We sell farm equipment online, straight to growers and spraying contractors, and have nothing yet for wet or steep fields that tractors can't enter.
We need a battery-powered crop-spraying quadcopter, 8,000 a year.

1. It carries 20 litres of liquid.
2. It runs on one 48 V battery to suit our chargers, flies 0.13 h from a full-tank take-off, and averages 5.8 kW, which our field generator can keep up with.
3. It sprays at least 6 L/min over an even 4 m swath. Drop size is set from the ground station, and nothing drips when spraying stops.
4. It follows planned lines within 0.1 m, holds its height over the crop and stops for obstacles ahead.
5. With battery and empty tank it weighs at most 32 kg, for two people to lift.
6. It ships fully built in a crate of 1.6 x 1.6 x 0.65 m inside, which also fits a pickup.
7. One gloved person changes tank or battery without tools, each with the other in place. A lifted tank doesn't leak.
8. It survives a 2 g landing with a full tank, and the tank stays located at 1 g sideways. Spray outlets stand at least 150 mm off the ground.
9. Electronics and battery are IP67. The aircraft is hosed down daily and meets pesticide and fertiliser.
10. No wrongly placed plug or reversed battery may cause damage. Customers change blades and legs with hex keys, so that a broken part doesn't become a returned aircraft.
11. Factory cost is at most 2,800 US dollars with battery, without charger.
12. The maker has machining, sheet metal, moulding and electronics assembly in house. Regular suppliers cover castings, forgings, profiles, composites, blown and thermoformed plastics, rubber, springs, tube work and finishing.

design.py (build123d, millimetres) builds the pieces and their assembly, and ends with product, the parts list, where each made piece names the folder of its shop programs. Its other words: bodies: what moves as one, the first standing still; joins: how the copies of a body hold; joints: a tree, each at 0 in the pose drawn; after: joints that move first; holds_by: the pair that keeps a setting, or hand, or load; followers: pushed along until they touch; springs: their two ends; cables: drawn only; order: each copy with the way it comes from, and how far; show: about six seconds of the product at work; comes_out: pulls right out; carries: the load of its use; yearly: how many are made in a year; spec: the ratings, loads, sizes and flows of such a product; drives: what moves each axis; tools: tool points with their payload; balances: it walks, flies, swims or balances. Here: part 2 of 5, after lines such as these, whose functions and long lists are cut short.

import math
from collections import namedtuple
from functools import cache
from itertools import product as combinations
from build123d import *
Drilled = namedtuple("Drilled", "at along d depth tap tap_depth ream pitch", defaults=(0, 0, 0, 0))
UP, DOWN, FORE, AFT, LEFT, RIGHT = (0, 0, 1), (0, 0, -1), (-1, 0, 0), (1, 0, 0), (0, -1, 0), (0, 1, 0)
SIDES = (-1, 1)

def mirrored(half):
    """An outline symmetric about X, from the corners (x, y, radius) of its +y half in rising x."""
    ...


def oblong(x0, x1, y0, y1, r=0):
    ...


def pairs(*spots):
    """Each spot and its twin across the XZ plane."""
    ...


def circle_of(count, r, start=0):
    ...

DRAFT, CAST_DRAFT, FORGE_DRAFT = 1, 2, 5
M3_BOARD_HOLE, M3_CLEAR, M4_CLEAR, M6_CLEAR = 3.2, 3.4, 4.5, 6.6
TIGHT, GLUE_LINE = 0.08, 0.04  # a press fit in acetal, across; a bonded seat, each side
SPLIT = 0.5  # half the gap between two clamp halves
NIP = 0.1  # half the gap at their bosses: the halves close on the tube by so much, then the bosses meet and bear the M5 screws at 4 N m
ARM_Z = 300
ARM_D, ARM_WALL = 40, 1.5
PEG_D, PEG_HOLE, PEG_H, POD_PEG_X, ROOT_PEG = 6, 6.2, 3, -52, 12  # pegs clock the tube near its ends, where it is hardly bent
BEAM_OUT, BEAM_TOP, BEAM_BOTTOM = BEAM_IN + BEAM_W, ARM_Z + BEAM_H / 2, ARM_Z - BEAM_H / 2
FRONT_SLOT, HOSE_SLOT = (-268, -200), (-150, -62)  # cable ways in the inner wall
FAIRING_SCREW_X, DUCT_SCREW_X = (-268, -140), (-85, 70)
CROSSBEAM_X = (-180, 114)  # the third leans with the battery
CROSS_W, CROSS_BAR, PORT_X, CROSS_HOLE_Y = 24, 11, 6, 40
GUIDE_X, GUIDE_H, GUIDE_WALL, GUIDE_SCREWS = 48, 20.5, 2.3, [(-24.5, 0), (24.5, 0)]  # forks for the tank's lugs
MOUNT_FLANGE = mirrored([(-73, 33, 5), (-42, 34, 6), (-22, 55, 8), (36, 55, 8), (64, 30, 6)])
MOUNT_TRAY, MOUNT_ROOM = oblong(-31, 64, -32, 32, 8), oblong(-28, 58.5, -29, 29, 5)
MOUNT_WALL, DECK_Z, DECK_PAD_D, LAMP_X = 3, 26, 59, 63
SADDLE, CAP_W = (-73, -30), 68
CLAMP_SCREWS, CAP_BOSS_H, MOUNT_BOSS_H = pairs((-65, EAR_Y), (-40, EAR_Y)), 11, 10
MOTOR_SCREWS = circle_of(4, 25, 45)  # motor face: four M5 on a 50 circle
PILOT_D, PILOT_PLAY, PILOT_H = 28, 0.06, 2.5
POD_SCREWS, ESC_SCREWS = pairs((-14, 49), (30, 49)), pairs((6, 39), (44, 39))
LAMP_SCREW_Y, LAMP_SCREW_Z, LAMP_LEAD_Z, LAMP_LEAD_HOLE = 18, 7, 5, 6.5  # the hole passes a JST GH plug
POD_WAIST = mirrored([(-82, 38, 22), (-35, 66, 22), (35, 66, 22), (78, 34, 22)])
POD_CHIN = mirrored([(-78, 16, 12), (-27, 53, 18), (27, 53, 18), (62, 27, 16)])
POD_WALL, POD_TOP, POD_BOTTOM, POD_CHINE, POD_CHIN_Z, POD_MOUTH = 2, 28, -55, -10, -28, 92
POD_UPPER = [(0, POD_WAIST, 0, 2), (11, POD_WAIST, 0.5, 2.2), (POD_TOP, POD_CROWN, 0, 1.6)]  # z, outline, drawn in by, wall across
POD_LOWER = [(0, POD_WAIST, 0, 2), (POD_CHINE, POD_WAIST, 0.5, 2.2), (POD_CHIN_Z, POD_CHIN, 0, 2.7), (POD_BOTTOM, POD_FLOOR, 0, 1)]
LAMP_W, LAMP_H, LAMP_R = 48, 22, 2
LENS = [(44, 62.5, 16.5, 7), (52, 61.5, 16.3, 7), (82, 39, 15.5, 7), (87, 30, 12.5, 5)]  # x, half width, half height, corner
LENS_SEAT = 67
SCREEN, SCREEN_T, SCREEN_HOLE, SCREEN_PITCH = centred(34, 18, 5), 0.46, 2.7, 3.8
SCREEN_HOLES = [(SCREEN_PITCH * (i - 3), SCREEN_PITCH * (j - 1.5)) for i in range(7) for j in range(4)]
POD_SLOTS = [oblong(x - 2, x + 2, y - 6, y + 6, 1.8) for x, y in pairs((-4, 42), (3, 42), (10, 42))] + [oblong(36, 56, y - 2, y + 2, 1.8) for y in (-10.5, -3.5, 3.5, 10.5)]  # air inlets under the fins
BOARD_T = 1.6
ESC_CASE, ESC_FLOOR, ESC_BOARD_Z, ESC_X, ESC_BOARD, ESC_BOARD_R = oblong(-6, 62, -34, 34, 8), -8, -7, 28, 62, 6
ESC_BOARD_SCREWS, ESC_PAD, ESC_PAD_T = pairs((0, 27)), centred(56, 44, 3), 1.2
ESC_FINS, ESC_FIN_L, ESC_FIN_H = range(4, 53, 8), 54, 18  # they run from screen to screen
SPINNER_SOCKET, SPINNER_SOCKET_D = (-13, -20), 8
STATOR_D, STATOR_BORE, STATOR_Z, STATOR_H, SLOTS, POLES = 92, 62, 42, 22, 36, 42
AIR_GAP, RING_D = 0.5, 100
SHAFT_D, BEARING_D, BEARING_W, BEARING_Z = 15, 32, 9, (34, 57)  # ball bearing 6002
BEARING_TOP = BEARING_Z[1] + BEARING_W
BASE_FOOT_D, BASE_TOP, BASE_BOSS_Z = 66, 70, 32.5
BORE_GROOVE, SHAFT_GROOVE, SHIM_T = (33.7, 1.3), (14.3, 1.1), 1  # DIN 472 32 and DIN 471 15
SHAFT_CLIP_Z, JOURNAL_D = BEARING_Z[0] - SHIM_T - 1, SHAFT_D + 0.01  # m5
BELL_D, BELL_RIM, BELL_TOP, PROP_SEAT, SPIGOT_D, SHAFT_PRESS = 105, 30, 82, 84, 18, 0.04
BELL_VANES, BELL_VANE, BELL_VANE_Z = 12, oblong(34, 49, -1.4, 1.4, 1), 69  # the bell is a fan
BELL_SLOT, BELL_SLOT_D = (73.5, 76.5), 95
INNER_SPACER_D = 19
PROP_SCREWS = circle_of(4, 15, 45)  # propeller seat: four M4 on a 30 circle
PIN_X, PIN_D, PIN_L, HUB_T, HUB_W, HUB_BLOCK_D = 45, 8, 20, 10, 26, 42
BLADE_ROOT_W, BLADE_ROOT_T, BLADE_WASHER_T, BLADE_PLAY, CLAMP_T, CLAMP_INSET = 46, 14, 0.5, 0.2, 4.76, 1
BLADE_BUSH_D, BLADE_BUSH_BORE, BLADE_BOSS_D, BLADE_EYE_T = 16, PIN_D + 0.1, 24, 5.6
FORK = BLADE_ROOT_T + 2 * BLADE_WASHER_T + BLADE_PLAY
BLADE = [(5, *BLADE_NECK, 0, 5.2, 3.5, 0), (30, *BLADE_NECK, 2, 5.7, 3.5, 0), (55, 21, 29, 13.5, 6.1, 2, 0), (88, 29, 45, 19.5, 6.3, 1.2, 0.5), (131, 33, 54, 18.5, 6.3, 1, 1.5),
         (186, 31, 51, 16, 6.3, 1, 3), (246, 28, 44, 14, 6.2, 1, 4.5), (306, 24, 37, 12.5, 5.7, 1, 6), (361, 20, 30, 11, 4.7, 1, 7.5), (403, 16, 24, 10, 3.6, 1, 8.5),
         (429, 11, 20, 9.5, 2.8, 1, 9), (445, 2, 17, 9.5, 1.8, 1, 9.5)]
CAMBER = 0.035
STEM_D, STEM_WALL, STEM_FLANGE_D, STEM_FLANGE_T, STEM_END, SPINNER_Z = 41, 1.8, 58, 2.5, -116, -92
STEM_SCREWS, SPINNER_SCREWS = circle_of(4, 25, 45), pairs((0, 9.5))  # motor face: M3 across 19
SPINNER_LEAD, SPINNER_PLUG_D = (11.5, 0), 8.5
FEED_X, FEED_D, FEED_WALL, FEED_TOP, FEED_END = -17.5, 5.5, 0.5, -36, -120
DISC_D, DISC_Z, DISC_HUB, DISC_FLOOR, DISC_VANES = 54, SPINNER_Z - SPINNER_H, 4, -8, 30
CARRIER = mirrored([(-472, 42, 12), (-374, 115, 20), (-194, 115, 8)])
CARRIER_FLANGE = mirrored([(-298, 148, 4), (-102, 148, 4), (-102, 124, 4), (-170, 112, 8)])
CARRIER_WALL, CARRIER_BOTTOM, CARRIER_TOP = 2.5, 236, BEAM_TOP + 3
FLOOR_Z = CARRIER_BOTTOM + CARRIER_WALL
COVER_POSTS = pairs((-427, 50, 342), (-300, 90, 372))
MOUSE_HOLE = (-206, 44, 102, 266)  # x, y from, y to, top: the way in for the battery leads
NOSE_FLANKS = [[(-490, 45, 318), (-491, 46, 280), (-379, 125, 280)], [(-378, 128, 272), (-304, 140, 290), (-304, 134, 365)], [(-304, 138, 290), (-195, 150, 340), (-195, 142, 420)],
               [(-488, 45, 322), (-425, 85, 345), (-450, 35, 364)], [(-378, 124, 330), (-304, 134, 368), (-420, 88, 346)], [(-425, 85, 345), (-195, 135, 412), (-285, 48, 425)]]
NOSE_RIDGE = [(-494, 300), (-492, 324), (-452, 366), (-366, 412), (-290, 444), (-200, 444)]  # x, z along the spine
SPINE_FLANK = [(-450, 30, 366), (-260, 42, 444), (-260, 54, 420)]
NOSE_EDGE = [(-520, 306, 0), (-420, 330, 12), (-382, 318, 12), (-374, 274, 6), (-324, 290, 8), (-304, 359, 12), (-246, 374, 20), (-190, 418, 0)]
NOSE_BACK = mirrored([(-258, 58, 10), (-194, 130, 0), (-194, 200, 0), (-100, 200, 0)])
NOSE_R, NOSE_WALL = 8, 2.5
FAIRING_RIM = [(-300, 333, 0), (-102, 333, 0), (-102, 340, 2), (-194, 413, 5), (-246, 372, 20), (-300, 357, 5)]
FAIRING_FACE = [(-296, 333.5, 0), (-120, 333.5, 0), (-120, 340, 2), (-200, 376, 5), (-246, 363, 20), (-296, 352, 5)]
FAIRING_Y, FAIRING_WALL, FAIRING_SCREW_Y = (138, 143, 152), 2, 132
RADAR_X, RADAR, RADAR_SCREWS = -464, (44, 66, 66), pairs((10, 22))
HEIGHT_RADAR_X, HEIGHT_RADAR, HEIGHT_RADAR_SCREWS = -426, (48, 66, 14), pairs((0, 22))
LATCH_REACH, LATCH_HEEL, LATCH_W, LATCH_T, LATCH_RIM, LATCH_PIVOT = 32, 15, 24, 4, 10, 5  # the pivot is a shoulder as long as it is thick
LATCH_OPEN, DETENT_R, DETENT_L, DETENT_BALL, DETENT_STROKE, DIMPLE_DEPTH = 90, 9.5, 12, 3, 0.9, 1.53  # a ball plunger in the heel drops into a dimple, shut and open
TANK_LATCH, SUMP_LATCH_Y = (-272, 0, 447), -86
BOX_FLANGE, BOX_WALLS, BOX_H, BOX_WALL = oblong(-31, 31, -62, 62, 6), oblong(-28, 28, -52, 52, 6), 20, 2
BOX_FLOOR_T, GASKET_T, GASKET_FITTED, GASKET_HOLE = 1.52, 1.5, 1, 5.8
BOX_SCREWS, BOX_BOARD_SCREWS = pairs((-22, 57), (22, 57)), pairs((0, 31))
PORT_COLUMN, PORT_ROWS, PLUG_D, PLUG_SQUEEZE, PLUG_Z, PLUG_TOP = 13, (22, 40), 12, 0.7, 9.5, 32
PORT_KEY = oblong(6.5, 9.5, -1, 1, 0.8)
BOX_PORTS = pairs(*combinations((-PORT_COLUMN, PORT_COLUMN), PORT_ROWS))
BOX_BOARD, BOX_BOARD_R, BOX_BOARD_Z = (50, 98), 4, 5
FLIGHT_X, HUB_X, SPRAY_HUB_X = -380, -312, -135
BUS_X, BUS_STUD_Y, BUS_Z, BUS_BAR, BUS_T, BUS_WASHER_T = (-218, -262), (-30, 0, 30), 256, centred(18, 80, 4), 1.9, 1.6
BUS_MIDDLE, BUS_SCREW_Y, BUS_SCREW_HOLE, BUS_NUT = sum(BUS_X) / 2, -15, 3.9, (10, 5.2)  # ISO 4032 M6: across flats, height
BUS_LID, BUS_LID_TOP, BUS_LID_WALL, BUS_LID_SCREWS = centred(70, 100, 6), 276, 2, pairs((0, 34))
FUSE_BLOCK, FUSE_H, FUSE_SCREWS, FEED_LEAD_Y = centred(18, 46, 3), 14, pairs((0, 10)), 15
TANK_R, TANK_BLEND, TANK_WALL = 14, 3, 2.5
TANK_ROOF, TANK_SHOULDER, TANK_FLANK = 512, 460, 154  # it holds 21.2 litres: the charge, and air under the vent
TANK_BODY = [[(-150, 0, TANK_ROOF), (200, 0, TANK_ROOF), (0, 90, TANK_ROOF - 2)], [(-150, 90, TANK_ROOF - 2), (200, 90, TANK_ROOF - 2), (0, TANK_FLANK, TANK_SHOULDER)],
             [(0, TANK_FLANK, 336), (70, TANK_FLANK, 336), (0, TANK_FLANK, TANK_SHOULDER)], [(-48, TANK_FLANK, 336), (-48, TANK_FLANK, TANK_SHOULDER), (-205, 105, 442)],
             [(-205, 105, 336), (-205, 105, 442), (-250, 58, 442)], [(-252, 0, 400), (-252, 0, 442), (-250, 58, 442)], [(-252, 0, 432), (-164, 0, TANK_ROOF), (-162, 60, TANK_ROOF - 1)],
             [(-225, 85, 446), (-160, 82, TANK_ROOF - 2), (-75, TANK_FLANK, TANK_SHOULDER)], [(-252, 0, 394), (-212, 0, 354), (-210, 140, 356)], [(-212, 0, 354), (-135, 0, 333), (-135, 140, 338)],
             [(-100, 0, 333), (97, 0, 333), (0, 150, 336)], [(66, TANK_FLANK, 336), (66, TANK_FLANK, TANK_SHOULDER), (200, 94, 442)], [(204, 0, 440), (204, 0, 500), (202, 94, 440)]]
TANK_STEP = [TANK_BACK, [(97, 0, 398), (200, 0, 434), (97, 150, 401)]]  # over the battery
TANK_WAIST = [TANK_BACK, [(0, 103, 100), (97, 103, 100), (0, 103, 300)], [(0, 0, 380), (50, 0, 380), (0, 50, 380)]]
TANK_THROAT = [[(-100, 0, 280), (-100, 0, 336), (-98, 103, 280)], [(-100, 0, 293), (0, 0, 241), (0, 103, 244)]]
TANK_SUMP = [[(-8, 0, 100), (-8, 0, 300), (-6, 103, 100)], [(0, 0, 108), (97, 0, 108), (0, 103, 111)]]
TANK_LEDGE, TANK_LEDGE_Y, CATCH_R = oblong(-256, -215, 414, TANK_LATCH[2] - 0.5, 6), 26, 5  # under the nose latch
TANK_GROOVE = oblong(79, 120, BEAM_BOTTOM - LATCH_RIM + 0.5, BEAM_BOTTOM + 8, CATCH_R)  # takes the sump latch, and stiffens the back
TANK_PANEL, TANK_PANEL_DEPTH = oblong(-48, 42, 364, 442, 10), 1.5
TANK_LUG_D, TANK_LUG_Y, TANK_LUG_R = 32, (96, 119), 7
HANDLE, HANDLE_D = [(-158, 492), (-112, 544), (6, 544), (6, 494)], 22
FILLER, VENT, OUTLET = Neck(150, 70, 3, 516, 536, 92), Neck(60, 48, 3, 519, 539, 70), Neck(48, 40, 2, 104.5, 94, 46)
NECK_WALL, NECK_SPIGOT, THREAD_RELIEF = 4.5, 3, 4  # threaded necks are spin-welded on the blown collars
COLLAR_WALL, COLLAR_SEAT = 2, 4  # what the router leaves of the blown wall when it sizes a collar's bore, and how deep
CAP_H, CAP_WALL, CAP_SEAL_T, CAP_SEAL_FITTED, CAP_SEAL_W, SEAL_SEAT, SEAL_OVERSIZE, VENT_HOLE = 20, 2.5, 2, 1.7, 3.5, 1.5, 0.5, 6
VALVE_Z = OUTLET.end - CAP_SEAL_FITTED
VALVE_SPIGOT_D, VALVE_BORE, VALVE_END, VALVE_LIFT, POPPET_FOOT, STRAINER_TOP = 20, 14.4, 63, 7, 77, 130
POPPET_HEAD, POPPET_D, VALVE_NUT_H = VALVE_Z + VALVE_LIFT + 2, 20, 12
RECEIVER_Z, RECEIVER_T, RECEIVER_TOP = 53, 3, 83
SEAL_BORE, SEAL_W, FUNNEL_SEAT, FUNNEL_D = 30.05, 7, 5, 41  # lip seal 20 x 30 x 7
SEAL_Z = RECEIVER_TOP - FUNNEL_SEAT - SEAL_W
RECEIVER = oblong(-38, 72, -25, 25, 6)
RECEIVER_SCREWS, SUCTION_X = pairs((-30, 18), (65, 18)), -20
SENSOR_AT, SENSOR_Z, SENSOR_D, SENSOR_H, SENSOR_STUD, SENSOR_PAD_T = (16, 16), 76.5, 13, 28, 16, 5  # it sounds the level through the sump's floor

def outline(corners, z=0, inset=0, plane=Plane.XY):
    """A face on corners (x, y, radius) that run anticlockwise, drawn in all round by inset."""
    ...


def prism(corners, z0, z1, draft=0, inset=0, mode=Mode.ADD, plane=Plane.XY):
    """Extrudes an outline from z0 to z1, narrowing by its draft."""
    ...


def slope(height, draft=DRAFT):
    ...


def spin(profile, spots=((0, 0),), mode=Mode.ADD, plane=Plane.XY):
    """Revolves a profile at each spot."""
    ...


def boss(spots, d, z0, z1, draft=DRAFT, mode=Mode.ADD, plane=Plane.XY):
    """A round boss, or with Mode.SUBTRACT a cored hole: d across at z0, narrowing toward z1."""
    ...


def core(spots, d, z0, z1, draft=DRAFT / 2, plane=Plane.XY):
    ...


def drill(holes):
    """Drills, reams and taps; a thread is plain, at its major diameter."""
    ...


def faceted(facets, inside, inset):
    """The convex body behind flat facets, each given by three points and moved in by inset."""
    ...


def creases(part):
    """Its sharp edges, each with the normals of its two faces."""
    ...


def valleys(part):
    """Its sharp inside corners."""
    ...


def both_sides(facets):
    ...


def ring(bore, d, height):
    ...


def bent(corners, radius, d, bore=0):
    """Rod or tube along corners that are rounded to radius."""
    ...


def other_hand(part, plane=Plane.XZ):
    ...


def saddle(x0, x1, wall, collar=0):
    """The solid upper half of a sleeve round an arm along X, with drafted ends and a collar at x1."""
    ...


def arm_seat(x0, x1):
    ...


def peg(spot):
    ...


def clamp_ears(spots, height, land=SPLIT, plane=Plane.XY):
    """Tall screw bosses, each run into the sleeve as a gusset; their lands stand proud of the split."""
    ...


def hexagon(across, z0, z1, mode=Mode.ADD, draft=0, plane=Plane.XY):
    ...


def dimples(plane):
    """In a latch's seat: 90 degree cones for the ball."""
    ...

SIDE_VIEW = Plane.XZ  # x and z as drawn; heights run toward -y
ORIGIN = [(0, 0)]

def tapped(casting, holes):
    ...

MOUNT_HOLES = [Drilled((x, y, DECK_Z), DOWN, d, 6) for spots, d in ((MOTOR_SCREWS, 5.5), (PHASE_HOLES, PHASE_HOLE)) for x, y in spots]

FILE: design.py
MOUNT_HOLES += [Drilled((x, y, SPLIT), UP, 4.2, MOUNT_BOSS_H + 3, 5, MOUNT_BOSS_H + 1.5) for x, y in CLAMP_SCREWS]
MOUNT_HOLES += [Drilled((x, y, SPLIT), UP, 2.5, 9, 3, 7.5) for x, y in ESC_SCREWS]
MOUNT_HOLES += [Drilled((LAMP_X, y, LAMP_SCREW_Z), FORE, 2.5, 8, 3, 6.5) for _, y in pairs((0, LAMP_SCREW_Y))] + [Drilled((LAMP_X, 0, LAMP_LEAD_Z), FORE, LAMP_LEAD_HOLE, 6)]


@cache
def mount_casting(stock=0):
    pilot = (PILOT_D - PILOT_PLAY) / 2
    with BuildPart() as mount:
        prism(MOUNT_FLANGE, SPLIT, SPLIT + MOUNT_WALL, 3)
        prism(MOUNT_TRAY, SPLIT, DECK_Z - 1, CAST_DRAFT)
        add(saddle(SADDLE[0], SADDLE[1] + 4, MOUNT_WALL))
        boss(ORIGIN, DECK_PAD_D, DECK_Z - 1, DECK_Z + stock, 5)
        core(ORIGIN, 23, DECK_Z, DECK_Z + 1)
        spin([(11, DECK_Z), (pilot + 2 * stock, DECK_Z), (pilot + stock, DECK_Z + PILOT_H), (11.3, DECK_Z + PILOT_H)])  # pilot, and cover of the lower bearing
        clamp_ears(CLAMP_SCREWS, MOUNT_BOSS_H)
        boss(ESC_SCREWS, 7, SPLIT, 6.5, 3)
        prism(MOUNT_ROOM, SPLIT, DECK_Z - 4, CAST_DRAFT, mode=Mode.SUBTRACT)
        add(arm_seat(SADDLE[0] - 1, SADDLE[1] + 6), mode=Mode.SUBTRACT)
        peg((POD_PEG_X, 0))
        core(CLAMP_SCREWS, 3.8, SPLIT, MOUNT_BOSS_H, 3)
        core(POD_SCREWS, 3.6, SPLIT, SPLIT + MOUNT_WALL, 3)
    return mount.part


def make_motor_mount():
    with BuildPart() as mount:
        add(mount_casting())
        split(bisect_by=Plane.YZ.offset(LAMP_X), keep=Keep.BOTTOM)  # milled seat of the lamp board
        drill(MOUNT_HOLES)
    return mount.part


def make_mount_cap():
    land = 2 * NIP - SPLIT
    with BuildPart() as cap:
        add(saddle(*SADDLE, MOUNT_WALL))
        prism(oblong(SADDLE[0] + 1, SADDLE[1] - 2, -CAP_W / 2, CAP_W / 2, 6), SPLIT, SPLIT + MOUNT_WALL, 3)
        clamp_ears(CLAMP_SCREWS, CAP_BOSS_H, land)
        add(arm_seat(SADDLE[0] - 1, SADDLE[1] + 1), mode=Mode.SUBTRACT)
        peg((POD_PEG_X, 0))
        core(CLAMP_SCREWS, 5.4, CAP_BOSS_H, land, -CAST_DRAFT)
    return cap.part


def pod_body(levels, room=False):
    """The pod's outside above or below its seam, or the room within."""
    end = levels[-1][0]
    sections = [outline(corners, z - math.copysign(POD_WALL, end) * (room and z == end), inset + wall * room) for z, corners, inset, wall in levels]
    return Solid.make_loft([section.outer_wire() for section in sections], ruled=True)


def pod_openings():
    """For the arm and the lamp, half in each shell."""
    with BuildPart() as openings:
        boss(ORIGIN, ARM_D + 0.6, -90, -66, 0, plane=Plane.YZ)
        for side in SIDES:
            prism(oblong(66, 90, -LAMP_W / 2 - 2, LAMP_W / 2 + 2), 0, side * (LAMP_H / 2 + 1.5), 5)
    return openings.part


def make_pod_upper():
    with BuildPart() as shell:
        add(pod_body(POD_UPPER))
        add(pod_body(POD_UPPER, room=True), mode=Mode.SUBTRACT)
        boss(POD_SCREWS, 5.4, SPLIT + MOUNT_WALL, POD_TOP - 1, -DRAFT / 2)
        core(POD_SCREWS, 2.4, SPLIT + MOUNT_WALL, POD_TOP - 4)
        core(ORIGIN, POD_MOUTH, POD_TOP, POD_TOP - POD_WALL, 2)
        add(pod_openings(), mode=Mode.SUBTRACT)
    return shell.part


def screen_plane(side):
    """On the lower shell's flank, between chine and chin."""
    top, bottom = Vector(0, side * (POD_WAIST[-2][1] - 0.5), POD_CHINE), Vector(0, side * POD_CHIN[-2][1], POD_CHIN_Z)
    return Plane((top + bottom) / 2, x_dir=(1, 0, 0), z_dir=(top - bottom).cross(Vector(side, 0, 0)))


def pod_vents():
    with BuildPart() as vents:
        for side in SIDES:
            y = screen_plane(side).origin.Y
            prism(oblong(-13.5, 13.5, y - 4.2, y + 4.2, 2), POD_CHIN_Z, POD_CHINE, 2)
        for slot in POD_SLOTS:
            prism(slot, POD_BOTTOM, POD_CHIN_Z, DRAFT)
    return vents.part


def make_pod_lower():
    floor = POD_BOTTOM + POD_WALL
    with BuildPart() as room:
        add(pod_body(POD_LOWER, room=True))
        boss(POD_SCREWS, 9.4, SPLIT, POD_BOTTOM, -DRAFT, Mode.SUBTRACT)
    with BuildPart() as shell:
        add(pod_body(POD_LOWER))
        add(room.part, mode=Mode.SUBTRACT)
        boss(POD_SCREWS, 8, 0, SPLIT)
        core(POD_SCREWS, 6.2, SPLIT - 2.5, POD_BOTTOM, -DRAFT)  # screw wells
        core(POD_SCREWS, 3.3, SPLIT - 2.5, SPLIT)
        boss(STEM_SCREWS, 6, floor, floor + 7)
        core(STEM_SCREWS, 2.3, POD_BOTTOM, floor + 7)
        core(ORIGIN, STEM_D + 1, floor, POD_BOTTOM)
        add([pod_openings(), pod_vents()], mode=Mode.SUBTRACT)
    return shell.part


def make_vent_screen():
    with BuildPart() as screen:
        prism(SCREEN, 0, SCREEN_T)
        core(SCREEN_HOLES, SCREEN_HOLE, 0, SCREEN_T, 0)
    return screen.part


def lens_body(wall=0):
    sections = [outline(oblong(-w + wall / 2, w - wall / 2, -h, h, r), x - wall * (x == LENS[-1][0]), wall, Plane.YZ) for x, w, h, r in LENS]
    return Solid.make_loft([section.outer_wire() for section in sections], ruled=True)


def lens_seat():
    """The pod's nose, which the lens hugs."""
    return Solid.extrude(outline(POD_WAIST, -20, -0.2), (0, 0, 40))


def make_lamp_lens():
    posts = [(y, LAMP_SCREW_Z) for _, y in pairs((0, LAMP_SCREW_Y))]
    with BuildPart() as lens:
        add(lens_body())
        add([lens_body(2), lens_seat()], mode=Mode.SUBTRACT)
        boss(posts, 8.4, LAMP_X + BOARD_T, LENS[-1][0] - 1, -DRAFT, plane=Plane.YZ)
        core(posts, 6, LENS_SEAT, LENS[-1][0], -DRAFT, Plane.YZ)
        core(posts, M3_CLEAR, LENS_SEAT, LAMP_X + BOARD_T, plane=Plane.YZ)
    return lens.part


def bare_board(length, width, corner, holes):
    with BuildPart() as board:
        with BuildSketch():
            RectangleRounded(length, width, corner)
            with Locations(*holes):
                Circle(M3_BOARD_HOLE / 2, mode=Mode.SUBTRACT)
        extrude(amount=BOARD_T)
    return board.part


LAMP_BOARD_HOLES = [(y, LAMP_SCREW_Z) for _, y in pairs((0, LAMP_SCREW_Y))]


def make_lamp_board():
    with BuildPart() as board:
        add(bare_board(LAMP_W, LAMP_H, LAMP_R, LAMP_BOARD_HOLES))
        core([(0, LAMP_LEAD_Z)], LAMP_LEAD_HOLE, 0, BOARD_T, 0)
    return board.part


def make_esc_board():
    return bare_board(ESC_BOARD, ESC_BOARD, ESC_BOARD_R, ESC_BOARD_SCREWS)


ESC_BOSSES = [(ESC_X + x, y) for x, y in ESC_BOARD_SCREWS]
ESC_CASE_HOLES = [Drilled((x, y, ESC_BOARD_Z), DOWN, 2.5, 9, 3, 7.5) for x, y in ESC_BOSSES]


def esc_casting():
    with BuildPart() as case:
        prism(ESC_CASE, SPLIT, ESC_FLOOR - 2, CAST_DRAFT)
        for x, y in ESC_SCREWS:
            prism(oblong(x - 4.5, x + 4.5, *sorted((y * 0.7, y + math.copysign(4.5, y))), 4), SPLIT, SPLIT - 3, 3)
        prism(oblong(-6.5, 14, -6.5, 6.5, 6), SPLIT, SPLIT - 3, 3, plane=Plane((*SPINNER_SOCKET, 0)))  # ear for the atomizer's socket
        for x in ESC_FINS:
            prism(oblong(x - 1.25, x + 1.25, -ESC_FIN_L / 2, ESC_FIN_L / 2, 1.1), ESC_FLOOR - 2, ESC_FLOOR - 2 - ESC_FIN_H, 1.5)
        prism(ESC_CASE, SPLIT, ESC_FLOOR, 3, 2, Mode.SUBTRACT)
        boss(ESC_BOSSES, 7, ESC_FLOOR, ESC_BOARD_Z, 5)
        boss(ESC_BOSSES, 7, ESC_FLOOR - 2, ESC_FLOOR - 5, 5)
        core(ESC_SCREWS, 3.7, SPLIT, SPLIT - 3, 3)
        core([SPINNER_SOCKET], SPINNER_SOCKET_D + 2 * GLUE_LINE, SPLIT - 3, SPLIT, -CAST_DRAFT)
    return case.part


def make_esc_case():
    return tapped(esc_casting(), ESC_CASE_HOLES)


def make_thermal_pad():
    with BuildPart() as pad:
        prism(ESC_PAD, 0, ESC_PAD_T)
    return pad.part


# ================================================================ Motor and propeller

BASE_HOLES = [Drilled((x, y, DECK_Z), UP, 4.2, BASE_BOSS_Z - DECK_Z + 3.5, 5, BASE_BOSS_Z - DECK_Z + 2) for x, y in MOTOR_SCREWS]
BASE_BORE = [(PILOT_D / 2 + 0.5, DECK_Z), (PILOT_D / 2, DECK_Z + 0.5), (PILOT_D / 2, BEARING_Z[0]), (BEARING_D / 2, BEARING_Z[0]), (BEARING_D / 2, BASE_TOP - 0.5), (BEARING_D / 2 + 0.5, BASE_TOP)]
STATOR_SEAT, STATOR_TOP = STATOR_BORE / 2 - 0.02, STATOR_Z + STATOR_H
BASE_DRUM = [(24, STATOR_TOP), (STATOR_SEAT - 0.5, STATOR_TOP), (STATOR_SEAT, STATOR_TOP - 0.5), (STATOR_SEAT, STATOR_Z), (BASE_FOOT_D / 2, STATOR_Z)]


def base_pocket():
    """The cored room between bearing tube and stator drum, less the four screw bosses."""
    with BuildPart() as pocket:
        spin([(20.5, DECK_Z + 3.5), (27, DECK_Z + 3.5), (27.8, DECK_Z + 4.5), (29, BASE_TOP + 2), (18.5, BASE_TOP + 2), (19.7, DECK_Z + 4.5)])
        boss(MOTOR_SCREWS, 14, DECK_Z + 3, BASE_BOSS_Z, 3, Mode.SUBTRACT)
    return pocket.part


def make_motor_base():
    with BuildPart() as base:
        spin([*BASE_BORE, (BASE_DRUM[0][0], BASE_TOP), *BASE_DRUM, (BASE_FOOT_D / 2, DECK_Z)])
        add(base_pocket(), mode=Mode.SUBTRACT)
        core(ORIGIN, BORE_GROOVE[0], BEARING_TOP, BEARING_TOP + BORE_GROOVE[1], 0)
        drill(BASE_HOLES)
    return base.part


SPACER_D, SPACER_L = BEARING_D - 0.1, BEARING_Z[1] - BEARING_Z[0] - BEARING_W


def make_bearing_spacer():
    return ring(PILOT_D, SPACER_D, SPACER_L)


INNER_SPACER_BORE, INNER_FLANGE_T = SHAFT_D + 0.5, 2
INNER_SPACER = [(INNER_SPACER_D / 2, SPACER_L), (INNER_SPACER_D / 2, INNER_FLANGE_T + 1), (PILOT_D / 2 - 0.25, INNER_FLANGE_T + 1), (PILOT_D / 2 - 0.25, 1), (INNER_SPACER_D / 2, 1), (INNER_SPACER_D / 2, 0)]


def make_inner_spacer():
    """Backs the upper inner ring while the shaft is pressed in against a sleeve under the lower one; its flange keeps it central until then."""
    return revolved((INNER_SPACER_BORE / 2, SPACER_L), *INNER_SPACER, (INNER_SPACER_BORE / 2, 0))


SHAFT_END, SHAFT_TOP = DECK_Z + 4, PROP_SEAT + 5
SHAFT_PROFILE = [(SHAFT_D / 2 - 0.5, SHAFT_END), (JOURNAL_D / 2, SHAFT_END + 0.5), (JOURNAL_D / 2, BEARING_TOP), ((SHAFT_D + SHAFT_PRESS) / 2, BEARING_TOP + 1), ((SHAFT_D + SHAFT_PRESS) / 2, PROP_SEAT),
                 (SPIGOT_D / 2 - 0.02, PROP_SEAT), (SPIGOT_D / 2 - 0.02, SHAFT_TOP - 0.5), (SPIGOT_D / 2 - 0.52, SHAFT_TOP)]


def make_motor_shaft():
    with BuildPart() as shaft:
        spin([(0, SHAFT_END), *SHAFT_PROFILE, (0, SHAFT_TOP)])
        add(Pos(0, 0, SHAFT_CLIP_Z) * ring(SHAFT_GROOVE[0], SHAFT_D + 1, SHAFT_GROOVE[1]), mode=Mode.SUBTRACT)
    return shaft.part


RING_TOP = STATOR_TOP + 1
BELL_HOLES = [Drilled((x, y, PROP_SEAT), DOWN, 3.3, 12.5, 4, 11) for x, y in PROP_SCREWS]
BELL_NOSE_R = 9.8


@cache
def bell_casting(stock=0):
    """stock: on the faces that are turned afterwards."""
    r, seat, roof, lean = BELL_D / 2, RING_D / 2, BELL_TOP - 3, 2 * stock
    with BuildPart() as bell:
        spin([(SHAFT_D / 2 - stock, BEARING_TOP - stock), (BELL_NOSE_R - slope(stock, 3), BEARING_TOP - stock), (BELL_NOSE_R + slope(5, 3), BEARING_TOP + 5), (12, roof - 4), (12.3, roof),
              (seat - 4, roof), (seat - 2, roof - 2), (seat - 1.5, RING_TOP + 0.5), (seat - 1.5 + stock / 10, RING_TOP - stock), (seat - stock - lean, RING_TOP - stock), (seat - stock, BELL_RIM - stock),
              (r + stock + lean, BELL_RIM - stock), (r + stock, BELL_TOP - 4 - stock), (r - 4, BELL_TOP), (HUB_BLOCK_D / 2, BELL_TOP), (HUB_BLOCK_D / 2 - 1 - stock / 2, PROP_SEAT + stock), (SHAFT_D / 2 - stock - lean, PROP_SEAT + stock)])
        boss(PROP_SCREWS, 8.5, roof, PROP_SEAT - 9, 5)
        for k in range(BELL_VANES):  # they draw air through the pod and the stator, and carry the drum across its ring slot
            prism(BELL_VANE, roof, BELL_VANE_Z, CAST_DRAFT, plane=Plane.XY.rotated((0, 0, 360 * (k + 0.5) / BELL_VANES)))
        core(PROP_SCREWS, 3.1, PROP_SEAT + stock, PROP_SEAT - 9, 1.5)
    return bell.part


def make_motor_bell():
    with BuildPart() as bell:
        add(bell_casting())
        core(ORIGIN, RING_D + 1, BELL_RIM, BELL_RIM + 0.5, 45)  # lead-ins
        core(ORIGIN, SHAFT_D + 1, PROP_SEAT, PROP_SEAT - 0.5, 45)
        add(Pos(0, 0, BELL_SLOT[0]) * ring(BELL_SLOT_D, BELL_D + 1, BELL_SLOT[1] - BELL_SLOT[0]), mode=Mode.SUBTRACT)
        drill(BELL_HOLES)
    return bell.part


HUB_HOLES = [Drilled((x, y, HUB_T + FORK), DOWN, 4.2, HUB_T + FORK + 1) for x, y in PROP_SCREWS] + [Drilled((s * PIN_X, 0, HUB_T), DOWN, 5, HUB_T + 3, 6, HUB_T + 2) for s in SIDES]
HUB_PLAN = mirrored([(-PIN_X - HUB_W / 2, HUB_W / 2 - 3, 10), (0, HUB_BLOCK_D / 2 + 3.5, 24), (PIN_X + HUB_W / 2, HUB_W / 2 - 3, 10)])


def make_propeller_hub():
    with BuildPart() as hub:
        prism(HUB_PLAN, 0, HUB_T, FORGE_DRAFT)
        boss(ORIGIN, HUB_BLOCK_D, HUB_T, HUB_T + FORK, 0)
        core(ORIGIN, SPIGOT_D, 0, HUB_T + FORK, 0)
        drill(HUB_HOLES)
    return hub.part


CLAMP_HOLES = [Drilled((s * PIN_X, 0, CLAMP_T), DOWN, 7.8, CLAMP_T + 3, ream=PIN_D + 0.03) for s in SIDES]


def make_propeller_clamp():
    with BuildPart() as clamp:
        prism(HUB_PLAN, 0, CLAMP_T, inset=CLAMP_INSET)
        core(PROP_SCREWS, M4_CLEAR, 0, CLAMP_T, 0)
        drill(CLAMP_HOLES)
    return clamp.part


def blade_points(row, side):
    """Control points of a section's back (1), face (-1) or camber line (0), from leading to trailing edge."""
    x, lead, trail, pitch, thick, land, rise = row
    chord, camber = lead + trail, CAMBER * min(pitch / 7, 1)
    shape = zip((0, 0.02, 0.25, 0.6, 1), (0, 1.3, 1.45, 0.3, 0), (0, 0.1, 1.6, 1.2, 0))
    return [Vector(x, y := lead - f * chord, rise + y * math.tan(math.radians(pitch)) + camber * chord * c + side * (land + (thick - land) * t) / 2) for f, t, c in shape]


def blade_section(row):
    back, face = blade_points(row, 1), blade_points(row, -1)[::-1]
    return Face(Wire([Edge.make_bezier(*back), Edge.make_line(back[-1], face[0]), Edge.make_bezier(*face), Edge.make_line(face[-1], back[0])]))


@cache
def make_blade_ccw():
    """Solid throughout. At full speed it pulls 3.2 kN, about 40 MPa beside the bush; thick far out and near its leading edge, it does not flutter below 3,600 rpm when moist."""
    with BuildPart() as blade:
        for side in SIDES:
            boss(ORIGIN, BLADE_ROOT_W, 0, side * BLADE_EYE_T / 2)
            boss(ORIGIN, BLADE_BOSS_D, 0, side * BLADE_ROOT_T / 2)
        loft([blade_section(row) for row in BLADE])
        core(ORIGIN, BLADE_BUSH_D + 2 * GLUE_LINE, -BLADE_ROOT_T / 2, BLADE_ROOT_T / 2, 0)
    return blade.part


def make_blade_cw():
    return other_hand(make_blade_ccw())


def make_blade_bush():
    return ring(BLADE_BUSH_BORE, BLADE_BUSH_D, BLADE_ROOT_T)


# ================================================================ Atomizer


def make_atomizer_stem():
    shelf, bore = SPINNER_Z + 2.5, STEM_D - 2 * STEM_WALL
    narrow = 2 * slope(STEM_END - POD_BOTTOM, DRAFT / 2)
    with BuildPart() as stem:
        boss(ORIGIN, STEM_FLANGE_D, POD_BOTTOM, POD_BOTTOM - STEM_FLANGE_T, 5)
        for spot, d in ((ORIGIN, STEM_D), ([(FEED_X, 0)], FEED_D + 6)):  # barrel, and the rib that hides the feed tube
            boss(spot, d, POD_BOTTOM, STEM_END, DRAFT / 2)
        for spot, d in ((ORIGIN, bore), ([(FEED_X, 0)], FEED_D + 2.4)):
            core(spot, d, POD_BOTTOM, shelf)
            core(spot, d - narrow, STEM_END, SPINNER_Z)
        core([(FEED_X, 0)], FEED_D + 0.1, shelf, SPINNER_Z, 0)
        core(SPINNER_SCREWS, M3_CLEAR, shelf, SPINNER_Z)
        core(ORIGIN, 6.5, shelf, SPINNER_Z)
        core([SPINNER_LEAD], SPINNER_PLUG_D + 0.5, shelf, SPINNER_Z)
        core(STEM_SCREWS, 3.3, POD_BOTTOM, POD_BOTTOM - STEM_FLANGE_T)
    return stem.part


def make_spray_disc():
    """z = 0 bears on the motor's seat; the raised hub slings liquid away from the motor and hides the nut."""
    r, floor = DISC_D / 2, DISC_FLOOR
    with BuildPart() as disc:
        spin([(3.05, 0), (10, 0), (10.5, floor + 1), (11.5, floor), (r, floor), (r - 0.1, floor - 2), (8.5, floor - 2), (8.2, -DISC_HUB), (3.05, -DISC_HUB)])
        with BuildSketch(Plane.XY.offset(floor)):
            with PolarLocations(r - 3.2, DISC_VANES):
                Rectangle(6, 1.4)
        extrude(amount=5, taper=2)
    return disc.part


def make_feed_tube():
    return ring(FEED_D - 2 * FEED_WALL, FEED_D, FEED_TOP - FEED_END)


# ================================================================ Nose


def carrier_notches():
    """Open to the rim: for the radar, and for the cables from each side beam."""
    with BuildPart() as notches:
        prism(oblong(RADAR_X - 30, RADAR_X + 5, -RADAR[1] / 2 - 0.5, RADAR[1] / 2 + 0.5), FLOOR_Z, CARRIER_TOP, -DRAFT)
        for side in SIDES:
            prism(oblong(FRONT_SLOT[0], FRONT_SLOT[1] - 6, *sorted((side * 106, side * 117))), ARM_Z - 22, CARRIER_TOP, -2)
    return notches.part


def mouse_holes():
    x, y0, y1, top = MOUSE_HOLE
    with BuildPart() as holes:
        for side in SIDES:
            prism(oblong(x, x + 20, *sorted((side * y0, side * y1)), 3), CARRIER_BOTTOM - 1, top, 3)
    return holes.part


BUS_STUDS = [(x, y) for x in BUS_X for y in BUS_STUD_Y]
CARRIER_SCREWS, FAIRING_SCREWS = pairs((CROSSBEAM_X[0], CROSS_HOLE_Y)), pairs(*((x, FAIRING_SCREW_Y) for x in FAIRING_SCREW_X))


def shifted(spots, dx):
    return [(x + dx, *rest) for x, *rest in spots]


BUS_POSTS = [(x, BUS_SCREW_Y) for x in BUS_X] + shifted(BUS_LID_SCREWS, BUS_MIDDLE)


def make_nose_carrier():
    with BuildPart() as tub:
        prism(CARRIER, CARRIER_TOP, CARRIER_BOTTOM, 2)
        prism(CARRIER_FLANGE, CARRIER_TOP, BEAM_TOP, 2)
        prism(CARRIER, CARRIER_TOP, FLOOR_Z, 2, CARRIER_WALL, Mode.SUBTRACT)
        for x, y, top in COVER_POSTS:  # hollow posts: the cover's screws go in from below
            boss([(x, y)], 13, top, FLOOR_Z, -DRAFT)
            core([(x, y)], 9, top - 2.5, CARRIER_BOTTOM, -DRAFT)
            core([(x, y)], 3.9, top - 2.5, top)
        boss(BUS_STUDS, 15.5, BUS_Z, FLOOR_Z, -DRAFT)
        for stud in BUS_STUDS:  # each nut bears on the bar's underside, so no plastic lies in the clamp
            hexagon(BUS_NUT[0] + 0.25, BUS_Z, BUS_Z - BUS_NUT[1], Mode.SUBTRACT, DRAFT / 2, Plane((*stud, 0)))
        core(BUS_STUDS, 9, BUS_Z - BUS_NUT[1], FLOOR_Z)
        boss(BUS_POSTS, 7, BUS_Z, FLOOR_Z, -DRAFT / 2)
        core(BUS_POSTS, 2.8, BUS_Z, FLOOR_Z)
        screws = shifted(BOX_SCREWS, FLIGHT_X) + shifted(BOX_SCREWS, HUB_X) + shifted(RADAR_SCREWS, RADAR_X) + shifted(HEIGHT_RADAR_SCREWS, HEIGHT_RADAR_X) + shifted(FUSE_SCREWS, BUS_MIDDLE)
        core(screws, M3_CLEAR, FLOOR_Z, CARRIER_BOTTOM)
        core([(HEIGHT_RADAR_X, 0)], 14, FLOOR_Z, CARRIER_BOTTOM)
        core(CARRIER_SCREWS + FAIRING_SCREWS, M4_CLEAR, CARRIER_TOP, BEAM_TOP)
        add([carrier_notches(), mouse_holes()], mode=Mode.SUBTRACT)
    return tub.part


@cache
def nose_body(wall=0):
    """The wedge and its raised spine, with rounded edges."""
    inside = (-320, 0, 330)
    ridge = [[(x0, 0, z0), (x1, 0, z1), (x1, 30, z1)] for (x0, z0), (x1, z1) in zip(NOSE_RIDGE, NOSE_RIDGE[1:])]
    ends = [[(-150, 0, 300), (-150, 0, 400), (-150, 40, 300)], [(-300, 0, 230), (-200, 0, 230), (-300, 40, 230)]]
    with BuildPart() as body:
        add(faceted(both_sides(NOSE_FLANKS) + ridge + ends, inside, NOSE_R))
        add(faceted(both_sides(NOSE_FLANKS[:-1] + [SPINE_FLANK]) + ridge + ends, inside, NOSE_R))
        offset(amount=NOSE_R - wall, kind=Kind.ARC)
    return body.part


def nose_underside():
    """All that lies under the cover's lower edge."""
    (x0, _, _), (_, z1, _) = NOSE_EDGE[0], NOSE_EDGE[-1]
    return Solid.extrude(outline([(x0, 200, 0), (-100, 200, 0), (-100, z1, 0), *NOSE_EDGE[::-1]], -220, plane=SIDE_VIEW), (0, -440, 0))


def make_nose_cover():
    x, y, seat = TANK_LATCH
    with BuildPart() as room:
        add(nose_body(NOSE_WALL))
        for px, py, foot in COVER_POSTS:
            boss([(px, py)], 6.5, foot, foot + 40, -DRAFT / 2, Mode.SUBTRACT)
        boss([(x, y)], 9, seat - 11, seat, -DRAFT, Mode.SUBTRACT)
    with BuildPart() as cover:
        add(nose_body())
        add([room.part, nose_underside()], mode=Mode.SUBTRACT)
        prism(NOSE_BACK, 380, 460, -DRAFT, mode=Mode.SUBTRACT)
        for px, py, foot in COVER_POSTS:
            core([(px, py)], 2.8, foot, foot + 16)
        boss([(x, y)], LATCH_W + 1, NOSE_RIDGE[-1][1], seat, 10)
        spin([(4.6, seat - 6), (4.7, seat - NOSE_WALL), (7.6, seat - NOSE_WALL), (11, seat - 6)], [(x, y)], Mode.SUBTRACT)
        dimples(Plane(TANK_LATCH))
        core([(x, y)], 5, seat, seat - 11, 0)
    return cover.part


def fairing_body(wall=0):
    rim, crease, face = FAIRING_Y
    sections = [outline(FAIRING_RIM, rim, wall, SIDE_VIEW), outline(FAIRING_RIM, crease - wall * 0.8, wall + 0.1, SIDE_VIEW), outline(FAIRING_FACE, face - wall, wall, SIDE_VIEW)]
    return Solid.make_loft([section.outer_wire() for section in sections], ruled=True)


def make_left_fairing():
    rim, screw = FAIRING_Y[0], -FAIRING_SCREW_Y
    with BuildPart() as fairing:
        add(fairing_body())
        add(fairing_body(FAIRING_WALL), mode=Mode.SUBTRACT)
        for x in FAIRING_SCREW_X:  # forked feet
            prism(oblong(x - 8, x + 8, CARRIER_TOP, CARRIER_TOP + FAIRING_WALL), rim, rim - 11, DRAFT / 2, plane=SIDE_VIEW)
            prism([(x - 1.95, screw - 2, 1.9), (x + 1.95, screw - 2, 1.9), (x + 2.2, screw + 6, 0), (x - 2.2, screw + 6, 0)], CARRIER_TOP, CARRIER_TOP + FAIRING_WALL, mode=Mode.SUBTRACT)
    return fairing.part


def make_right_fairing():
    return other_hand(make_left_fairing())


LATCH_PLAN = mirrored([(-LATCH_HEEL, LATCH_W / 2 + 1, 11), (LATCH_REACH, 8, 5)])
DETENT_HOLE = Drilled((-DETENT_R, 0, 0), UP, 4.2, DETENT_L + 3, 5, DETENT_L + 2)

def latch_moulding():
    with BuildPart() as latch:
        prism(LATCH_PLAN, 0, LATCH_RIM, DRAFT)
        prism(LATCH_PLAN, LATCH_RIM, LATCH_T, DRAFT, 2.6, Mode.SUBTRACT)
        boss([(-DETENT_R, 0)], 9.4, LATCH_T, DETENT_L)
        prism(oblong(9, 12, -9, 9, 1.2), LATCH_T, 22, DRAFT)  # thumb wing
        core(ORIGIN, LATCH_PIVOT + 0.3, 0, LATCH_T)
        core([(-DETENT_R, 0)], 4, 0, DETENT_L)
    return latch.part


def make_latch():
    return tapped(latch_moulding(), [DETENT_HOLE])


# ================================================================ Sealed boxes and bus bars


def box_cover(draft, fins):
    roof = BOX_H - BOX_WALL
    with BuildPart() as cover:
        prism(BOX_FLANGE, 0, 2.5, 3)
        prism(BOX_WALLS, 0, BOX_H, draft)
        boss(BOX_SCREWS, 7, 0, 9, draft)
        boss(BOX_SCREWS, GASKET_HOLE - 0.3, 0, -GASKET_FITTED, 3)  # stops that set the gasket's squeeze
        boss(BOX_PORTS, PLUG_D + 4, BOX_H, BOX_H + 3, 5)
        for port in BOX_PORTS:
            prism(PORT_KEY, BOX_H, BOX_H + 6, draft, plane=Plane((*port, 0)))
        for x in fins:
            reach = 46 if x == 0 else 12
            prism(oblong(x - 1, x + 1, -reach, reach, 0.9), BOX_H, BOX_H + 8, draft)
        prism(BOX_WALLS, 0, roof, draft, BOX_WALL, Mode.SUBTRACT)
        boss(BOX_BOARD_SCREWS, 5.6, BOX_BOARD_Z + BOARD_T, roof, -draft)
        core(BOX_BOARD_SCREWS, 2.5, BOX_BOARD_Z + BOARD_T, roof - 2.5, draft / 2)
        core(BOX_SCREWS, 2.5, -GASKET_FITTED, 9, draft / 2)
        core(BOX_PORTS, PLUG_D, BOX_H + 3, roof, draft)
    return cover.part


DAMPER_HOLES = [Drilled((x, y, -GASKET_FITTED), UP, 2.5, 12, 3, 7) for x, y in BOX_SCREWS]


def flight_cover_casting():
    return box_cover(CAST_DRAFT, range(-24, 25, 6))


def make_flight_cover():
    return tapped(flight_cover_casting(), DAMPER_HOLES)


def make_hub_cover():
    return box_cover(DRAFT, ())


def make_box_floor():
    with BuildPart() as floor:
        prism(BOX_FLANGE, 0, BOX_FLOOR_T)
        core(BOX_SCREWS, M3_CLEAR, 0, BOX_FLOOR_T, 0)
    return floor.part


def make_box_gasket():
    with BuildPart() as gasket:
        prism(BOX_FLANGE, 0, GASKET_T)
        prism(BOX_WALLS, 0, GASKET_T, inset=BOX_WALL, mode=Mode.SUBTRACT)
        core(BOX_SCREWS, GASKET_HOLE, 0, GASKET_T, 0)
    return gasket.part


def make_flight_board():
    return bare_board(*BOX_BOARD, BOX_BOARD_R, BOX_BOARD_SCREWS)


def make_hub_board():
    return bare_board(*BOX_BOARD, BOX_BOARD_R, BOX_BOARD_SCREWS)


def make_spray_board():
    return bare_board(*BOX_BOARD, BOX_BOARD_R, BOX_BOARD_SCREWS)


def make_bus_bar():
    with BuildPart() as bar:
        prism(BUS_BAR, 0, BUS_T)
        core([(0, y) for y in BUS_STUD_Y], M6_CLEAR, 0, BUS_T, 0)
        core([(0, BUS_SCREW_Y)], BUS_SCREW_HOLE, 0, BUS_T, 0)
    return bar.part


def make_bus_lid():
    """Sheds drips and keeps tools off the bars, with a skirt beside each and a fence between them; a gap passes the hub's feed."""
    roof, skirt, reach = BUS_LID_TOP - BUS_LID_WALL, BUS_LID[1][0] - 1.3, BUS_LID_SCREWS[1][1] - 2
    with BuildPart() as lid:
        prism(BUS_LID, BUS_LID_TOP, roof, 3)
        for x, y0, y1 in ((-skirt, -reach, FEED_LEAD_Y - 4), (-skirt, FEED_LEAD_Y + 4, reach), (0, -reach, reach), (skirt, -reach, reach)):
            prism(oblong(x - 0.8, x + 0.8, y0, y1, 0.7), roof, BUS_Z, DRAFT / 2)
        boss(BUS_LID_SCREWS, 10.6, BUS_Z, roof, -DRAFT)
        core(BUS_LID_SCREWS, 7.2, BUS_Z + BUS_LID_WALL, BUS_LID_TOP, -DRAFT)
        core(BUS_LID_SCREWS, BUS_SCREW_HOLE, BUS_Z + BUS_LID_WALL, BUS_Z)
    return lid.part


# ================================================================ Tank, valve and receiver


def tank_lugs(wall):
    with BuildPart() as lugs:
        boss([(GUIDE_X, ARM_Z)], TANK_LUG_D - 2 * wall, TANK_LUG_Y[0], TANK_LUG_Y[1] - wall, 3, plane=SIDE_VIEW)
        fillet(lugs.edges().sort_by(Axis.Y)[0], TANK_LUG_R - wall)
        mirror(about=Plane.XZ)
    return lugs.part


def tank_ledge(wall):
    with BuildPart() as ledge:
        prism(TANK_LEDGE, 0, TANK_LEDGE_Y - wall, DRAFT, wall, plane=SIDE_VIEW)
        fillet(ledge.edges().group_by(Axis.Y)[0], CATCH_R - wall)
        mirror(about=Plane.XZ)
    return ledge.part


@cache
def tank_body(wall=0, sprues=(0, 0, 0)):
    """The tank's outside, or with wall its inside; sprues lengthen the filler, vent and outlet collars."""
    with BuildPart() as body:
        add(faceted(both_sides(TANK_BODY), (0, 0, 420), TANK_R))
        for step in (TANK_STEP, both_sides(TANK_STEP)[2:]):
            add(faceted(step, (300, 0, 300), -TANK_R), mode=Mode.SUBTRACT)
        add(faceted(both_sides(TANK_WAIST + TANK_THROAT), (0, 0, 320), TANK_R))
        add(faceted(both_sides(TANK_WAIST + TANK_SUMP), (50, 0, 200), TANK_R))
        offset(amount=TANK_R - wall, kind=Kind.ARC)
        add([bent([(x, 0, z) for x, z in HANDLE], 20, HANDLE_D - 2 * wall), tank_lugs(wall), tank_ledge(wall)])
        for neck, root, sprue in zip((FILLER, VENT, OUTLET), (490, 490, 125), sprues):
            boss([(neck.x, 0)], neck.d - 2 * wall, root, neck.collar + sprue, 0)
        fillet(valleys(body.part), TANK_BLEND + wall)
        split(bisect_by=SIDE_VIEW)
        prism(TANK_GROOVE, 0, TANK_FLANK, -DRAFT, -wall, Mode.SUBTRACT, SIDE_VIEW)
        fillet([edge for edge, _, _ in creases(body.part) if abs(edge.center().Z - BEAM_BOTTOM) < 16 and edge.center().Y < -0.01], CATCH_R - wall)
        prism(TANK_PANEL, TANK_FLANK - wall, TANK_FLANK - wall - TANK_PANEL_DEPTH, 65, -wall / 4, Mode.SUBTRACT, SIDE_VIEW)
        mirror(about=Plane.XZ)
    return body.part


def make_tank():
    with BuildPart() as tank:
        add(tank_body())
        add(tank_body(TANK_WALL), mode=Mode.SUBTRACT)
        for neck in (FILLER, VENT, OUTLET):
            core([(neck.x, 0)], neck.d - 2 * COLLAR_WALL, neck.collar, neck.collar - math.copysign(COLLAR_SEAT, neck.end - neck.collar), 0)
    return tank.part


def neck_profile(neck):
    """z = 0 is the mouth."""
    r, length, spigot = neck.d / 2, abs(neck.end - neck.collar), neck.d / 2 - COLLAR_WALL - 0.05
    return [(r - 0.8, 0), (r, -0.8), (r, -length), (spigot, -length), (spigot, 0.8 - length - NECK_SPIGOT), (spigot - 0.8, -length - NECK_SPIGOT)]


def tank_neck(neck):
    profile, bore = neck_profile(neck), neck.d / 2 - NECK_WALL
    with BuildPart() as part:
        spin([*profile, (bore, profile[-1][1]), (bore, 0)])
    return part.part


def make_filler_neck():
    return tank_neck(FILLER)


def make_vent_neck():
    return tank_neck(VENT)


def make_outlet_neck():
    return tank_neck(OUTLET)


def seal_d(neck):
    return neck.d - 1.2 * neck.pitch


def nut_bore(neck, floor, rim, moulded):
    """From floor to rim; as moulded it leaves stock for the thread."""
    seat, step = seal_d(neck) / 2, floor + math.copysign(SEAL_SEAT, rim - floor)
    return [(seat, floor), *([(seat + slope(rim - floor, 0.6), rim)] if moulded else [(seat, step), (neck.d / 2, step), (neck.d / 2, rim)])]


def tank_cap(neck, vent=0, moulded=False):
    """z = 0 is the underside of its crown: a threaded skirt within a fluted grip."""
    r, grip = neck.d / 2, neck.cap_d / 2
    with BuildPart() as cap:
        spin([(vent / 2, 0), *nut_bore(neck, 0, -CAP_H, moulded), (r + 2, -CAP_H), (r + 2.4, 0), (grip - 3.6, 0), (grip - 2, -CAP_H), (grip, -CAP_H), (grip - 1.5, CAP_WALL - 1.5), (grip - 3, CAP_WALL), (vent / 2, CAP_WALL)])
        boss(circle_of(12, grip - 1, 15), 4, -CAP_H, 0, 2)
    return cap.part


def make_filler_cap():
    return tank_cap(FILLER)


def make_vent_cap():
    return tank_cap(VENT, VENT_HOLE)


def neck_seal(neck):
    return ring(seal_d(neck) - 2 * CAP_SEAL_W, seal_d(neck) + SEAL_OVERSIZE, CAP_SEAL_T)


def make_filler_seal():
    return neck_seal(FILLER)


def make_vent_seal():
    return neck_seal(VENT)


def make_outlet_seal():
    return neck_seal(OUTLET)


def valve_body(moulded=False):
    """Ring nut, valve seat and spigot in one."""
    r, spigot, bore, floor = OUTLET.d / 2, VALVE_SPIGOT_D / 2, VALVE_BORE / 2, VALVE_Z - 2.5
    with BuildPart() as body:
        spin([(bore + 0.3, VALVE_END), (spigot - 1, VALVE_END), (spigot - 0.1, VALVE_END + 2), (spigot + 0.15, floor), (r + 2.5, floor), (OUTLET.cap_d / 2, VALVE_Z + VALVE_NUT_H), *nut_bore(OUTLET, VALVE_Z, VALVE_Z + VALVE_NUT_H, moulded)[::-1],
              (13, VALVE_Z), (13, VALVE_Z + 3), (11.5, VALVE_Z + 3), (11.3, VALVE_Z), (bore + 0.4, VALVE_Z), (bore, VALVE_Z - 0.4)])
    return body.part


def make_valve_body():
    return valve_body()


STRAINER_PROFILE = [(12.98, VALVE_Z), (14.8, VALVE_Z), (14.7, VALVE_Z + 4), (12.5, STRAINER_TOP + 2), (0, STRAINER_TOP + 2), (0, STRAINER_TOP), (11, STRAINER_TOP), (12.98, VALVE_Z + 3)]


def make_strainer():
    """A slotted cone whose roof is the valve spring's seat."""
    with BuildPart() as strainer:
        spin(STRAINER_PROFILE)
        for k in range(16):
            prism(oblong(10, 16, -0.6, 0.6), VALVE_Z + 4.5, STRAINER_TOP + 3, -DRAFT / 2, mode=Mode.SUBTRACT, plane=Plane.XY.rotated((0, 0, 22.5 * k + 10)))
    return strainer.part


def make_poppet():
    with BuildPart() as poppet:
        spin([(0, POPPET_FOOT), (1.8, POPPET_FOOT), (2, POPPET_HEAD - 4), (6.98, POPPET_HEAD - 4), (7.04, POPPET_HEAD), (POPPET_D / 2, POPPET_HEAD), (POPPET_D / 2 - 0.2, POPPET_HEAD + 2), (5, POPPET_HEAD + 2), (4.8, POPPET_HEAD + 5), (3.7, POPPET_HEAD + 5), (3.6, POPPET_HEAD - 2), (0, POPPET_HEAD - 2)])
        for k in range(3):  # guide wings
            prism(oblong(0, VALVE_BORE / 2 - 0.3, -0.9, 0.9), POPPET_HEAD - 4, POPPET_FOOT, DRAFT / 2, plane=Plane.XY.rotated((0, 0, 120 * k)))
    return poppet.part


SPRING_D, SPRING_WIRE, SPRING_FREE, SPRING_COILS = 12, 0.9, 44, 8
SPRING_FITTED = STRAINER_TOP - POPPET_HEAD - 2


def make_valve_spring():
    return ring(SPRING_D - 2 * SPRING_WIRE, SPRING_D, SPRING_FITTED)


SENSOR_PORT = Drilled((*SENSOR_AT, SENSOR_Z), DOWN, 9, SENSOR_STUD + 6, 10, SENSOR_STUD + 2, pitch=1)


def receiver_moulding():
    foot, roof, socket = RECEIVER_Z + RECEIVER_T, RECEIVER_Z + 13, [(OUTLET.x, 0)]
    duct = oblong(SUCTION_X - 10, OUTLET.x, -10, 10, 9)
    with BuildPart() as body:
        prism(RECEIVER, foot, foot + RECEIVER_T, 2)
        prism(duct, foot, roof, DRAFT)
        boss(socket, 35.5, foot, RECEIVER_TOP)
        boss([(SUCTION_X, 0)], 10, roof, roof + 18)
        boss([SENSOR_AT], 16, foot, SENSOR_Z)
        prism(duct, foot, roof - 2.5, DRAFT, 2.5, Mode.SUBTRACT)
        core(socket, 30.5, foot, SEAL_Z - 2.5, DRAFT)
        core(socket, SEAL_BORE, RECEIVER_TOP, SEAL_Z)
        core(socket, VALVE_SPIGOT_D + 1, SEAL_Z, SEAL_Z - 2.5)
        core([(SUCTION_X, 0)], 7, roof - 2.5, roof + 18)
        core([SENSOR_AT], 8.8, foot, SENSOR_Z)
        boss(RECEIVER_SCREWS, 7.5, foot, roof + 1)
        core(RECEIVER_SCREWS, 2.7, foot, roof + 1)
    return body.part


def make_receiver():
    return tapped(receiver_moulding(), [SENSOR_PORT])


FUNNEL_TOP = 4


def make_funnel():
    """z = 0 lies on the receiver; it keeps the lip seal in and leads the spigot to it."""
    throat, seat, r = VALVE_SPIGOT_D / 2 + 0.4, (SEAL_BORE + TIGHT) / 2, FUNNEL_D / 2
    return revolved((throat, -FUNNEL_SEAT), (seat - slope(FUNNEL_SEAT, DRAFT / 2), -FUNNEL_SEAT), (seat, 0), (17, 0), (r - 0.1, FUNNEL_TOP - 1.4), (r, FUNNEL_TOP), (r - 1.5, FUNNEL_TOP), (13.2, 0), (throat + 0.1, 1 - FUNNEL_SEAT))


def make_sensor_pad():
    """Couples the sensor's sound into the tank's floor."""
    return rod(SENSOR_D, SENSOR_PAD_T)


def make_receiver_base():
    with BuildPart() as base:
        prism(RECEIVER, RECEIVER_Z + RECEIVER_T, RECEIVER_Z, 2)
        boss([(OUTLET.x, 0)], 4.5, RECEIVER_Z + RECEIVER_T, POPPET_FOOT)  # lifts the poppet
        core(RECEIVER_SCREWS, 3.9, RECEIVER_Z + RECEIVER_T, RECEIVER_Z)
    return base.part
